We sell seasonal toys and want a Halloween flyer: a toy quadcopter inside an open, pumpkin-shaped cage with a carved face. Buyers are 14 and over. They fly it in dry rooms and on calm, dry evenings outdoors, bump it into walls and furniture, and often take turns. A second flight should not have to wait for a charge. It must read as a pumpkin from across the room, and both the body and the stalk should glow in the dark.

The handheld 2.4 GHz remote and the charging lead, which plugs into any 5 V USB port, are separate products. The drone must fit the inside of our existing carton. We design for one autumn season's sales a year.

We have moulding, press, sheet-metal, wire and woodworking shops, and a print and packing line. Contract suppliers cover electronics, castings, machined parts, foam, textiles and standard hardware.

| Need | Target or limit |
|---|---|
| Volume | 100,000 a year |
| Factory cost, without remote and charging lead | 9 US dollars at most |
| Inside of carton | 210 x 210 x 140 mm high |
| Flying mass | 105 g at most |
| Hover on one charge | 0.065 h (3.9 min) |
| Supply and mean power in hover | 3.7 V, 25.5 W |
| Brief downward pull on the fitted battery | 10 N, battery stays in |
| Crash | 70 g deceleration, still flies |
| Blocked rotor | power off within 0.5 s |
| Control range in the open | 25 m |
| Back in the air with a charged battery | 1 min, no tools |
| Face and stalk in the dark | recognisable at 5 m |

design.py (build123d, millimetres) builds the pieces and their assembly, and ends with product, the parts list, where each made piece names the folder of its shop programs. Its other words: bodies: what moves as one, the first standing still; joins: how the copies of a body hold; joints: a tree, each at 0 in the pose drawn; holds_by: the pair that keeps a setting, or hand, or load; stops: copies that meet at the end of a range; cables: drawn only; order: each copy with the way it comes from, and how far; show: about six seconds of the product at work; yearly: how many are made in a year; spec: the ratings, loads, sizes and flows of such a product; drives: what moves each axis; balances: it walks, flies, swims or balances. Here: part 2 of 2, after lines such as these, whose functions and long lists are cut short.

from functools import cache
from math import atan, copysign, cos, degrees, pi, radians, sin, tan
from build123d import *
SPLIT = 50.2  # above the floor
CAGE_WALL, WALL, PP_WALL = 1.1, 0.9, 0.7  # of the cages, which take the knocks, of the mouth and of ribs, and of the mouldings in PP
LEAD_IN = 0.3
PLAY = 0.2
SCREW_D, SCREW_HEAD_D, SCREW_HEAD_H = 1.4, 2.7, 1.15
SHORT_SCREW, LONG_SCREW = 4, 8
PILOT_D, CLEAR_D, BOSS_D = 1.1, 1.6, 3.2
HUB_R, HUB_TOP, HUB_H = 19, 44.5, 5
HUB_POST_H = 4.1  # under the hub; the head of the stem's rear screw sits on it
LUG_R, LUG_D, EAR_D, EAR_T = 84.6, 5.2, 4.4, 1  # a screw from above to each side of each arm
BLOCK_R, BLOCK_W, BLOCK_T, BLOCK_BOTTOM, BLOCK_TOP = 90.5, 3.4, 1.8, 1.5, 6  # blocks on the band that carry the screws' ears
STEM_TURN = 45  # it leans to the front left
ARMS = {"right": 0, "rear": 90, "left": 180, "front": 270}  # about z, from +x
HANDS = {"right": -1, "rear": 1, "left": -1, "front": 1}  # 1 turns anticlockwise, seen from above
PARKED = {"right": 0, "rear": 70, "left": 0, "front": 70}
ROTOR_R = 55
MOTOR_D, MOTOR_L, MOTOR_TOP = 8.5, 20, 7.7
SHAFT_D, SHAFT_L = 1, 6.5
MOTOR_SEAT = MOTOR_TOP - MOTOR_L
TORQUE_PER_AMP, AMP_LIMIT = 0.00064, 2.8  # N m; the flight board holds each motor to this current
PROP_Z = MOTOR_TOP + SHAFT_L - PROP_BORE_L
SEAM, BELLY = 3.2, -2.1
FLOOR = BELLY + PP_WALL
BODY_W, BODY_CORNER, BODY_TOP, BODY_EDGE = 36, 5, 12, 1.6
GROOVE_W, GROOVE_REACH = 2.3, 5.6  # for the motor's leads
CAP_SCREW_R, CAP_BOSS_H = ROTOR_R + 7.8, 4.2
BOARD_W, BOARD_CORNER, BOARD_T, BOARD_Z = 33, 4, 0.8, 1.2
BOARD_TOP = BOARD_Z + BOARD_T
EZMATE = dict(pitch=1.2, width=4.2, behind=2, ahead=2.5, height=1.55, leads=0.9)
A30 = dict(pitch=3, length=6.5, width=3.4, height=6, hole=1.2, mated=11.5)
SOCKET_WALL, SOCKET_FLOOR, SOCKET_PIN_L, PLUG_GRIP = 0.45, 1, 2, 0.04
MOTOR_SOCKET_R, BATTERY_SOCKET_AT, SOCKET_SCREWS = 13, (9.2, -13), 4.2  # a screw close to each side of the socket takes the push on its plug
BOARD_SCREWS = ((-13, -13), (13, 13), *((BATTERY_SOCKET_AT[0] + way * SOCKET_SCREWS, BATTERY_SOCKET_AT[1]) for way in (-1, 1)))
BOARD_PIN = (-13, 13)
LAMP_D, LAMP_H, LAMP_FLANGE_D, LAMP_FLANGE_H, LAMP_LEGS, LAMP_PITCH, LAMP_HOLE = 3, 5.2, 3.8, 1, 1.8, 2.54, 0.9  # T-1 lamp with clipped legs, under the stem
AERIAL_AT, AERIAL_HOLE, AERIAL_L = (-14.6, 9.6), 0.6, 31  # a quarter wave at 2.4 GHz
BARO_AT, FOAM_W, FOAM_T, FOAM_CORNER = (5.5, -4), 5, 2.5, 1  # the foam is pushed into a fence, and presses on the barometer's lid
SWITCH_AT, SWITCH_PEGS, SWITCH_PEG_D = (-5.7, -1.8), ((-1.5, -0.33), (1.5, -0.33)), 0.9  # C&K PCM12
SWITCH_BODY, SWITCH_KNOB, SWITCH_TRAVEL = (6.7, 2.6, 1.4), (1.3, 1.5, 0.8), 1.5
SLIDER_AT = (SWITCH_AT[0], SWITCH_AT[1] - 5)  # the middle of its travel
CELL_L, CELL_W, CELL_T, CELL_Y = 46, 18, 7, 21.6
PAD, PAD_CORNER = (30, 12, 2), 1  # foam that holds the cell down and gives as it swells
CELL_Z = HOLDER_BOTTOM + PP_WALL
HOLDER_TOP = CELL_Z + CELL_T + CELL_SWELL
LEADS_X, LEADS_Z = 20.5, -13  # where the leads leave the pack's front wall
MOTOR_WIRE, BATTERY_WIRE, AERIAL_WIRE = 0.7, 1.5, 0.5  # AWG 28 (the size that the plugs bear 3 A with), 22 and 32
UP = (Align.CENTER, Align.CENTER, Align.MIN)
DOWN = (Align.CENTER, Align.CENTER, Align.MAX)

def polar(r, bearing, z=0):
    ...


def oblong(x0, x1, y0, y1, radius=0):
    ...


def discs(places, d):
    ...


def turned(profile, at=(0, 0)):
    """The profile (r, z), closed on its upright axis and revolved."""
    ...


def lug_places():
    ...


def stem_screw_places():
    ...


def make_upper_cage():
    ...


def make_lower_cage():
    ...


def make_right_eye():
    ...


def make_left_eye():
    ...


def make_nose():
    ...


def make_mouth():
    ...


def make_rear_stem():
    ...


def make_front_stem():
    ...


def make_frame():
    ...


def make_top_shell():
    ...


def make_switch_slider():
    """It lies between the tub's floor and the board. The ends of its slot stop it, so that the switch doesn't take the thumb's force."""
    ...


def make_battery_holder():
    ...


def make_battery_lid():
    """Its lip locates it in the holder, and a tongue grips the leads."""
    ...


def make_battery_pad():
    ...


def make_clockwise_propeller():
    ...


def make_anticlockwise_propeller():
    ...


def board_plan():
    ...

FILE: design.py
def make_flight_board():
    x, y = BATTERY_SOCKET_AT
    with BuildPart() as board:
        with BuildSketch():
            add(board_plan())
            add(discs((*BOARD_SCREWS, BOARD_PIN), CLEAR_D), mode=Mode.SUBTRACT)
            add(discs([Vector(SWITCH_AT) + peg for peg in SWITCH_PEGS], SWITCH_PEG_D), mode=Mode.SUBTRACT)
            add(discs([AERIAL_AT], AERIAL_HOLE), mode=Mode.SUBTRACT)
            add(discs([(0, way * LAMP_PITCH / 2) for way in (-1, 1)], LAMP_HOLE), mode=Mode.SUBTRACT)
            add(discs([(x, y + way * A30["pitch"] / 2) for way in (-1, 1)], A30["hole"]), mode=Mode.SUBTRACT)
        extrude(amount=BOARD_T)
    return board.part


def make_barometer_foam():
    with BuildPart() as foam:
        with BuildSketch():
            RectangleRounded(FOAM_W, FOAM_W, FOAM_CORNER)
        extrude(amount=FOAM_T)
    return foam.part


# Bought parts

def motor_plug_plan(grown=0):
    """The plug drops into the socket from above, and its leads leave toward +x. The neck keys it."""
    half = (EZMATE["width"] + grown) / 2 - SOCKET_WALL
    return oblong(SOCKET_WALL - EZMATE["behind"], EZMATE["ahead"] - SOCKET_WALL, -half, half) + oblong(0, EZMATE["ahead"], -EZMATE["pitch"], EZMATE["pitch"])


def make_motor_socket():
    with BuildPart() as socket:
        extrude(oblong(-EZMATE["behind"], EZMATE["ahead"], -EZMATE["width"] / 2, EZMATE["width"] / 2), EZMATE["height"], dir=(0, 0, 1))
        extrude(Plane.XY.offset(LEAD_IN) * motor_plug_plan(), EZMATE["height"], dir=(0, 0, 1), mode=Mode.SUBTRACT)
    return socket.part


def make_motor_plug():
    with BuildPart() as plug:
        extrude(Plane.XY.offset(LEAD_IN) * motor_plug_plan(PLUG_GRIP), EZMATE["height"] - LEAD_IN, dir=(0, 0, 1))
    return plug.part


def battery_plug_plan(grown=0):
    """The plug's section, with the rib that keys it."""
    with BuildSketch() as plan:
        Rectangle(A30["length"] - 2 * SOCKET_WALL + grown, A30["width"] - 2 * SOCKET_WALL + grown)
        Rectangle(A30["pitch"], A30["width"] / 2, align=(Align.CENTER, Align.MIN))
    return plan.sketch


def make_battery_socket():
    with BuildPart() as socket:
        Box(A30["length"], A30["width"], A30["height"], align=UP)
        extrude(Plane.XY.offset(SOCKET_FLOOR) * battery_plug_plan(), A30["height"], mode=Mode.SUBTRACT)
        with GridLocations(A30["pitch"], 0, 2, 1):
            Cylinder(A30["hole"] / 2 - 0.05, SOCKET_PIN_L, align=DOWN)
    return socket.part


def make_battery_plug():
    with BuildPart() as plug:
        extrude(Plane.XY.offset(SOCKET_FLOOR) * battery_plug_plan(PLUG_GRIP), A30["mated"] - SOCKET_FLOOR)
        with Locations((0, 0, A30["mated"])):
            Box(A30["length"], A30["width"], A30["mated"] - A30["height"] - PLAY, align=DOWN)
    return plug.part


def make_power_switch():
    """About its footprint's origin."""
    with BuildPart() as switch:
        with Locations((0, SWITCH_PEGS[0][1])):
            Box(*SWITCH_BODY, align=UP)
        with Locations(*SWITCH_PEGS):
            Cylinder(SWITCH_PEG_D / 2 - 0.05, BOARD_T / 2, align=DOWN)
    return switch.part


def make_switch_knob():
    """About the same origin, at off."""
    (_, middle), (_, depth, height) = SWITCH_PEGS[0], SWITCH_BODY
    with BuildPart() as knob:
        with Locations((SWITCH_TRAVEL / 2, middle - depth / 2, height / 2)):
            Box(*SWITCH_KNOB, align=(Align.CENTER, Align.MAX, Align.CENTER))
    return knob.part


def make_motor():
    with BuildPart() as can:
        Cylinder(MOTOR_D / 2, MOTOR_L, align=DOWN)
        chamfer(can.edges().filter_by(GeomType.CIRCLE), PLAY)
        Cylinder(SHAFT_D / 2 + 0.02, MOTOR_L - 2, align=DOWN, mode=Mode.SUBTRACT)
    return can.part


def make_motor_shaft():
    with BuildPart() as shaft:
        with Locations((0, 0, SHAFT_L)):
            Cylinder(SHAFT_D / 2, SHAFT_L + MOTOR_L - 2.05, align=DOWN)
        chamfer(shaft.edges().sort_by(Axis.Z)[-1], 0.1)
    return shaft.part


def make_battery():
    with BuildPart() as cell:
        Box(CELL_L, CELL_W, CELL_T, align=UP)
        fillet(cell.edges().filter_by(Axis.X), 1.2)
    return cell.part


def make_lamp():
    with BuildPart() as lamp:
        Cylinder(LAMP_D / 2, LAMP_H, align=UP)
        fillet(lamp.edges().sort_by(Axis.Z)[-1], LAMP_D / 2 - 0.1)
        Cylinder(LAMP_FLANGE_D / 2, LAMP_FLANGE_H, align=UP)
        with GridLocations(LAMP_PITCH, 0, 2, 1):
            Box(0.5, 0.5, LAMP_LEGS, align=DOWN)
    return lamp.part


def make_screw(length):
    with BuildPart() as screw:
        r, head = SCREW_D / 2, SCREW_HEAD_D / 2
        add(turned(((0.15, -length), (r, 0.8 * SCREW_D - length), (r, 0), (head, 0), (head, 0.65), (head - 0.4, SCREW_HEAD_H))))
        with BuildSketch(Plane.XY.offset(SCREW_HEAD_H)):
            Rectangle(1.5, 0.35)
            Rectangle(0.35, 1.5)
        extrude(amount=-0.7, mode=Mode.SUBTRACT)
    return screw.part


# Places in the product

CENTRE = Pos(0, 0, SPLIT)
STEM_PLACE = CENTRE * Pos(0, 0, HUB_TOP) * Rot(0, 0, STEM_TURN)
BOARD_PLACE = CENTRE * Pos(0, 0, BOARD_Z)
PACK_PLACE = CENTRE * Pos(0, CELL_Y)
ARM_PLACES = {name: CENTRE * Rot(0, 0, turn) for name, turn in ARMS.items()}
MOTOR_PLACES = {name: arm * Pos(ROTOR_R, 0, MOTOR_TOP) for name, arm in ARM_PLACES.items()}
PROP_PLACES = {name: Pos((arm * Pos(ROTOR_R, 0, PROP_Z)).position) * Rot(0, 0, PARKED[name]) for name, arm in ARM_PLACES.items()}
CLOCKWISE, ANTICLOCKWISE = ([name for name in ARMS if HANDS[name] == hand] for hand in (-1, 1))
MOTOR_SOCKETS = [arm * Pos(MOTOR_SOCKET_R, 0, BOARD_TOP) for arm in ARM_PLACES.values()]
FROM_BELOW = Rot(0, 180, 0)
BATTERY_SOCKET = BOARD_PLACE * Pos(*BATTERY_SOCKET_AT) * Rot(0, 0, 90) * FROM_BELOW
SWITCH_PLACE = BOARD_PLACE * Pos(*SWITCH_AT) * FROM_BELOW
SLIDER_PLACE = CENTRE * Pos(*SLIDER_AT) * Pos(-SWITCH_TRAVEL / 2, 0)
FRONT_STEM_SCREW, REAR_STEM_SCREW = (CENTRE * place * Pos(0, 0, HUB_TOP - CAGE_WALL) for place in stem_screw_places())

if __name__ == "__main__":
    clockwise, anticlockwise = make_clockwise_propeller(), make_anticlockwise_propeller()
    motor, shaft = make_motor(), make_motor_shaft()
    socket, plug = make_motor_socket(), make_motor_plug()
    short_screw, long_screw = make_screw(SHORT_SCREW), make_screw(LONG_SCREW)
    assembly = Compound(children=[
        CENTRE * make_lower_cage(),  # Lower cage-1
        CENTRE * make_upper_cage(),  # Upper cage-1
        CENTRE * make_right_eye(),  # Right eye-1
        CENTRE * make_left_eye(),  # Left eye-1
        CENTRE * make_nose(),  # Nose-1
        CENTRE * make_mouth(),  # Mouth-1
        STEM_PLACE * make_rear_stem(),  # Rear stem shell-1
        STEM_PLACE * make_front_stem(),  # Front stem shell-1
        CENTRE * make_frame(),  # Frame-1
        CENTRE * make_top_shell(),  # Top shell-1
        PACK_PLACE * make_battery_holder(),  # Battery holder-1
        PACK_PLACE * make_battery_lid(),  # Battery lid-1
        PACK_PLACE * Pos(0, 0, HOLDER_TOP - PAD[2]) * make_battery_pad(),  # Battery pad-1
        PACK_PLACE * Pos(0, 0, CELL_Z) * make_battery(),  # Battery-1
        BOARD_PLACE * make_flight_board(),  # Flight board-1
        CENTRE * Pos(0, 0, BOARD_TOP) * Rot(0, 0, 90) * make_lamp(),  # Stem lamp-1
        CENTRE * Pos(*BARO_AT, FLOOR) * make_barometer_foam(),  # Barometer foam-1
        *[MOTOR_PLACES[name] * motor for name in CLOCKWISE],  # Motor
        *[MOTOR_PLACES[name] * shaft for name in CLOCKWISE],  # Motor shaft
        *[MOTOR_PLACES[name] * motor for name in ANTICLOCKWISE],  # Anticlockwise motor
        *[MOTOR_PLACES[name] * shaft for name in ANTICLOCKWISE],  # Anticlockwise motor shaft
        *[PROP_PLACES[name] * clockwise for name in CLOCKWISE],  # Clockwise propeller
        *[PROP_PLACES[name] * anticlockwise for name in ANTICLOCKWISE],  # Anticlockwise propeller
        *[place * socket for place in MOTOR_SOCKETS],  # Socket
        *[place * plug for place in MOTOR_SOCKETS],  # Plug
        SWITCH_PLACE * make_power_switch(),  # Power switch-1
        SWITCH_PLACE * make_switch_knob(),  # Switch knob-1
        SLIDER_PLACE * make_switch_slider(),  # Switch slider-1
        BATTERY_SOCKET * make_battery_socket(),  # Battery socket-1
        BATTERY_SOCKET * make_battery_plug(),  # Battery plug-1
        *[CENTRE * Pos(*at, BOARD_TOP) * short_screw for at in BOARD_SCREWS],  # Screw
        *[arm * Pos(CAP_SCREW_R, 0, SEAM + WALL) * short_screw for arm in ARM_PLACES.values()],  # Screw
        FRONT_STEM_SCREW * FROM_BELOW * short_screw,  # Screw-9
        REAR_STEM_SCREW * Pos(0, 0, -HUB_POST_H) * FROM_BELOW * long_screw,  # Stem screw-1
        *[CENTRE * place * Pos(0, 0, SEAM + EAR_T) * long_screw for place in lug_places()],  # Cage screw
    ])


def lead(d, colour, place, corners):
    """A wire along the corners, bent round each with a radius of a little over three diameters."""
    points = [(place * Pos(corner)).position for corner in corners]
    ways = [(b - a).normalized() for a, b in zip(points, points[1:])]
    through = [(points[0], ways[0])]
    for corner, before, after in zip(points[1:], ways, ways[1:]):
        back = 3.2 * d * tan(radians(before.get_angle(after)) / 2)
        through += [(corner - before * back, before), (corner + after * back, after)]
    through.append((points[-1], ways[-1]))
    apart = [step for step, last in zip(through[1:], through) if (step[0] - last[0]).length > d / 2]
    return {"d": d, "finish": f"{colour} plastic", "through": [["airframe", list(at), list(way)] for at, way in (through[0], *apart)]}


def motor_lead(name, way, colour):
    """From the can's foot round its back, up the pod's groove and along the hollow arm to the plug."""
    y, turn, groove = way * EZMATE["pitch"] / 2, 3.2 * MOTOR_WIRE, ROTOR_R - (MOTOR_D / 2 + GROOVE_REACH) / 2
    high, low = SEAM + MOTOR_WIRE, BOARD_TOP + EZMATE["leads"]
    return lead(MOTOR_WIRE, colour, ARM_PLACES[name], [
        (groove + 2 * turn, y, MOTOR_SEAT), (groove + 2 * turn, y, MOTOR_SEAT - turn), (groove, y, MOTOR_SEAT - turn), (groove, y, high),
        (BODY_W / 2 + 5, y, high), (BODY_W / 2, y, low), (MOTOR_SOCKET_R + EZMATE["ahead"], y, low)])


def battery_lead(way, colour):
    """From the cell's protection board out through the pack's front wall, and in a loop, long enough to unplug, to the socket under the board."""
    x, y, plug = LEADS_X - way * BATTERY_WIRE / 2, BATTERY_SOCKET_AT[1] + way * A30["pitch"] / 2, BOARD_Z - A30["mated"]
    front, low = CELL_Y - CELL_W / 2, plug - 3.4 * BATTERY_WIRE
    return lead(BATTERY_WIRE, colour, CENTRE, [
        (x, front, LEADS_Z), (x, front - 5, LEADS_Z), (x, y, low), (BATTERY_SOCKET_AT[0], y, low), (BATTERY_SOCKET_AT[0], y, plug)])


def aerial():
    rise = BODY_TOP - PP_WALL - 2.5 - BOARD_TOP
    return lead(AERIAL_WIRE, "white", CENTRE * Pos(*AERIAL_AT, BOARD_TOP), [(0, 0, 0), (0, 0, rise), (AERIAL_L - rise, 0, rise)])


def copies(name, first, last):
    return [f"{name}-{n}" for n in range(first, last + 1)]


def moulded(folder, finish, material="ABS"):
    return {"folder": folder, "material": material, "finish": finish}


def rotors(right, rear, left, front):
    return {f"{name} rotor": 360 * turns * HANDS[name] for name, turns in zip(ARMS, (right, rear, left, front))}


AMBER, ORANGE, BLACK = "#f4bd1c plastic", "#eda012 plastic", "#17171a plastic"
TRANSLUCENT = "translucent " + ORANGE
MOTOR = "coreless motor 8520, 8.5 x 20, 3.7 V 9 W, 55000 rpm, 1 mm shaft"
CLOCKWISE_MOTOR, ANTICLOCKWISE_MOTOR = f"{MOTOR}, clockwise (red and blue leads)", f"{MOTOR}, anticlockwise (white and black leads)"
SWITCH = "C&K PCM12SMTR slide switch"
DRIVES = {name: [f"{piece}-{n}" for piece in pieces]  # can, shaft and propeller
          for names, pieces in ((CLOCKWISE, ("Motor", "Motor shaft", "Clockwise propeller")),
                                (ANTICLOCKWISE, ("Anticlockwise motor", "Anticlockwise motor shaft", "Anticlockwise propeller")))
          for n, name in enumerate(names, 1)}
ABOVE, BELOW, AHEAD = [0, 0, 1], [0, 0, -1], [0, -1, 0]
STEM_OPENS = list(polar(1, STEM_TURN))

product = {
    "name": "Pumpkin-shaped caged toy drone",
    "yearly": 100000,
    "pieces": {
        "Lower cage": moulded("lower_cage", AMBER),
        "Upper cage": moulded("upper_cage", AMBER),
        "Right eye": moulded("right_eye", BLACK),
        "Left eye": moulded("left_eye", BLACK),
        "Nose": moulded("nose", BLACK),
        "Mouth": moulded("mouth", BLACK),
        "Rear stem shell": moulded("rear_stem_shell", TRANSLUCENT, "PP"),  # natural PP with an orange dye, which the lamp shines through
        "Front stem shell": moulded("front_stem_shell", TRANSLUCENT, "PP"),
        "Frame": moulded("frame", ORANGE, "PP"),
        "Top shell": moulded("top_shell", ORANGE, "PP"),
        "Battery holder": moulded("battery_holder", ORANGE, "PP"),
        "Battery lid": moulded("battery_lid", ORANGE, "PP"),
        "Switch slider": moulded("switch_slider", BLACK, "PP"),
        "Clockwise propeller": moulded("clockwise_propeller", BLACK, "PP"),
        "Anticlockwise propeller": moulded("anticlockwise_propeller", ORANGE, "PP"),
        "Flight board": {"folder": "flight_board", "material": "FR4", "finish": "green plastic"},
        "Barometer foam": {"folder": "barometer_foam", "material": "foam", "finish": "black foam"},
        "Battery pad": {"folder": "battery_pad", "material": "foam", "finish": "black foam"},
        # The winding turns with the shaft, but is weighed with the can
        "Motor": {"bought": CLOCKWISE_MOTOR, "material": "steel", "finish": "nickel", "grams": 4.85},
        "Motor shaft": {"bought": CLOCKWISE_MOTOR, "material": "steel", "finish": "steel", "grams": 0.15},
        "Anticlockwise motor": {"bought": ANTICLOCKWISE_MOTOR, "material": "steel", "finish": "nickel", "grams": 4.85},
        "Anticlockwise motor shaft": {"bought": ANTICLOCKWISE_MOTOR, "material": "steel", "finish": "steel", "grams": 0.15},
        "Battery": {"bought": "lithium-polymer battery 701844, 3.7 V 450 mAh 30C, with protection board and thermistor", "finish": "aluminium", "grams": 11.5},
        "Stem lamp": {"bought": "LED lamp T-1, 3 mm, green, clear lens, 15 degree beam, 20 mA", "finish": "clear", "grams": 0.1},
        "Socket": {"bought": "Molex Pico-EZmate 78171-0002 header, 3 A", "material": "PA6", "finish": "white plastic", "grams": 0.06},
        "Plug": {"bought": "Molex Pico-EZmate 78172-0002 plug, 3 A", "material": "PA6", "finish": "white plastic", "grams": 0.05},
        "Power switch": {"bought": SWITCH, "material": "steel", "finish": "nickel", "grams": 0.08},
        "Switch knob": {"bought": SWITCH, "material": "PA6", "finish": "black plastic", "grams": 0.01},
        "Battery socket": {"bought": "A30 battery connector, male, 15 A", "material": "PA6", "finish": "white plastic", "grams": 0.2},
        "Battery plug": {"bought": "A30 battery connector, female, 15 A", "material": "PA6", "finish": "white plastic", "grams": 0.15},
        "Screw": {"bought": f"TAPPING {SCREW_D}x{SHORT_SCREW}"},
        # Two kinds of screw: the short ones are bright, the long ones black
        "Cage screw": {"bought": f"TAPPING {SCREW_D}x{LONG_SCREW}", "finish": "blackened steel"},
        "Stem screw": {"bought": f"TAPPING {SCREW_D}x{LONG_SCREW}", "finish": "blackened steel"},
    },
    "bodies": {"airframe": ["Lower cage-1"], "slider": ["Switch slider-1", "Switch knob-1"], **{f"{name} rotor": DRIVES[name][1:] for name in ARMS}},
    "joins": [
        *([piece, "Upper cage-1", "glue"] for piece in ("Right eye-1", "Left eye-1", "Nose-1")),
        ["Mouth-1", "Lower cage-1", "glue"],
        ["Front stem shell-1", "Rear stem shell-1", "press"],
        ["Barometer foam-1", "Frame-1", "press"],
        ["Battery pad-1", "Battery-1", "glue"],  # self-adhesive
        ["Battery lid-1", "Battery holder-1", "weld"],  # ultrasonic
        ["Battery holder-1", "Frame-1", "snap"],
        *([can, seat, "press"] for can, _, _ in DRIVES.values() for seat in ("Frame-1", "Top shell-1")),
        *([prop, shaft, "press"] for _, shaft, prop in DRIVES.values()),
        *([part, "Flight board-1", "solder"] for part in (*copies("Socket", 1, 4), "Battery socket-1", "Power switch-1", "Stem lamp-1")),
        *([f"Plug-{n}", f"Socket-{n}", "press"] for n in range(1, 5)),
        ["Battery plug-1", "Battery socket-1", "press"],
    ],
    "joints": [
        *({"name": f"{name} rotor", "type": "hinge", "on": "airframe", "moves": f"{name} rotor", "at": list(place.position), "axis": ABOVE}
          for name, place in MOTOR_PLACES.items()),
        {"name": "power", "type": "slide", "on": "airframe", "moves": "slider", "at": list(SLIDER_PLACE.position), "axis": [1, 0, 0], "range": [0, SWITCH_TRAVEL],
         "holds_by": ["Power switch-1", "Switch knob-1"]},  # the switch's own detent
    ],
    "stops": [{"joint": "power", "at": end, "between": ["Switch slider-1", "Frame-1"]} for end in (0, SWITCH_TRAVEL)],
    # Direct drive, 0.45 ohm. The cage takes about 18% of the thrust, so for 80 g with leads and copper each rotor gives 24.4 g in hover: 27,400 rpm, 1.04 mN m, 1.7 A.
    # At full power it gives 37.5 g on a fresh cell (34,000 rpm, 1.6 mN m) and 33 g at half charge: 1.54 and 1.35 times the weight.
    # The peak is the flight board's current limit.
    "drives": [{"joint": f"{name} rotor", "by": DRIVES[name][:2], "rated": 0.0011, "peak": round(TORQUE_PER_AMP * AMP_LIMIT, 4), "speed": 35000 * 6, "brake": False}
               for name in ARMS],
    "balances": True,
    # VBAT: the cell, 3.7 V, up to 6.9 A in hover, 10.4 A at full power, 11.2 A with all four motors at their limit, 13.5 A allowed; by the battery leads to J1 (15 A).
    # The cell's own board cuts it off at a short, when flat or full, and by its thermistor when hot.
    # +3V0: regulator U5 behind the power switch SW1, 40 mA; feeds controller U1, inertial sensor U2, radio U3, barometer U4 and amplifiers U6 to U9, all on the board.
    # Right, rear, left and front motor: 2.6 A each at full power, 2.8 A at most; MOSFETs Q1 to Q4 (5 A), diodes D1 to D4 (2 A, for the pauses),
    # plugs J2 to J5 (3 A), leads in the arms (AWG 28, about 30 K warm at the limit).
    # U1 reads each motor's current in each pulse, on a shunt (R20 to R23, 56 mV at the limit) through an amplifier (U6 to U9, 1.12 V), shortens the pulses at the limit,
    # and stops all four when one has stayed there for 0.2 s: a blocked rotor takes 3.5 W, and 0.7 J in all.
    # Stem lamp D9: 14 mA from VBAT through Q5; it stands on the board and shines up into the stem, so no lead runs to the cage.
    # Aerial: a wire on U3, free at its far end.
    # No brakes or encoders. With SW1 off the gates are pulled down and no motor runs; stopping by the remote is left to U1's firmware.
    "cables": [
        *(motor_lead(name, way, colour) for name in ARMS for way, colour in zip((1, -1), ("red", "blue") if HANDS[name] < 0 else ("white", "black"))),
        battery_lead(1, "red"), battery_lead(-1, "black"), aerial(),
    ],
    "order": [
        {"group": "board", "steps": [
            {"put": ["Flight board-1"]},
            {"put": ["Stem lamp-1", *copies("Socket", 1, 4)], "from": ABOVE, "travel": 10},
            {"put": ["Power switch-1", "Switch knob-1"], "from": BELOW, "travel": 10},
            {"put": ["Battery socket-1"], "from": BELOW, "travel": 10}]},
        {"group": "quadcopter", "steps": [
            {"put": ["Frame-1"]},
            {"put": ["Barometer foam-1", "Switch slider-1"], "from": ABOVE, "travel": 15},
            {"put": ["@board"], "from": ABOVE, "travel": 20},
            {"put": copies("Screw", 1, 4), "from": ABOVE, "travel": 15},
            *({"put": [can, shaft], "from": ABOVE, "travel": 30} for can, shaft, _ in DRIVES.values()),
            {"put": copies("Plug", 1, 4), "from": ABOVE, "travel": 15},
            {"put": ["Top shell-1"], "from": ABOVE, "travel": 20},
            {"put": copies("Screw", 5, 8), "from": ABOVE, "travel": 20},
            {"put": [prop for _, _, prop in DRIVES.values()], "from": ABOVE, "travel": 15}]},
        {"group": "stem", "steps": [
            {"put": ["Rear stem shell-1"]},
            {"put": ["Front stem shell-1"], "from": STEM_OPENS, "travel": 20}]},
        {"group": "head", "steps": [
            {"put": ["Upper cage-1"]},
            {"put": ["@stem"], "from": ABOVE, "travel": 30},
            {"put": ["Screw-9", "Stem screw-1"], "from": BELOW, "travel": 55},
            {"put": ["Right eye-1", "Left eye-1", "Nose-1"], "from": AHEAD, "travel": 35}]},
        {"group": "pack", "steps": [
            {"put": ["Battery holder-1"]},
            *({"put": [piece], "from": ABOVE, "travel": 30} for piece in ("Battery-1", "Battery pad-1", "Battery lid-1"))]},
        {"put": ["Lower cage-1"]},
        {"put": ["Mouth-1"], "from": AHEAD, "travel": 30},
        {"put": ["@quadcopter"], "from": ABOVE, "travel": 30},
        {"put": ["@head"], "from": ABOVE, "travel": 30},
        {"put": copies("Cage screw", 1, 8), "from": ABOVE, "travel": 60},
        {"put": ["@pack"], "from": BELOW, "travel": 60},
        {"put": ["Battery plug-1"], "from": BELOW, "travel": 60},
    ],
    "show": [
        {"move": {"power": SWITCH_TRAVEL}, "seconds": 0.4},
        {"light": True, "seconds": 0.4},
        {"move": rotors(1, 1, 1, 1), "seconds": 1},  # armed
        {"move": rotors(6, 6, 6, 6), "seconds": 1.5, "steady": True},  # take-off
        {"move": rotors(9, 10, 9, 8), "seconds": 1, "steady": True},  # forward: the rear rotor leads
        {"move": rotors(11, 13, 13, 11), "seconds": 1, "steady": True},  # to the right: the left rotor leads
        {"move": rotors(15, 15, 17, 13), "seconds": 1, "steady": True},  # yaw: the clockwise pair leads
        {"move": rotors(16, 16, 18, 14), "seconds": 1},  # landing
    ],
    "spec": {"size": [2 * BLOCK_R, None, 127], "grams": 91, "volts": 3.7, "watts": 25.5, "run_hours": 0.065,
             "loads": [{"on": "Battery holder-1", "newtons": 10, "way": BELOW}]},  # a brief pull on the latched pack, or a crash at 70 g
}
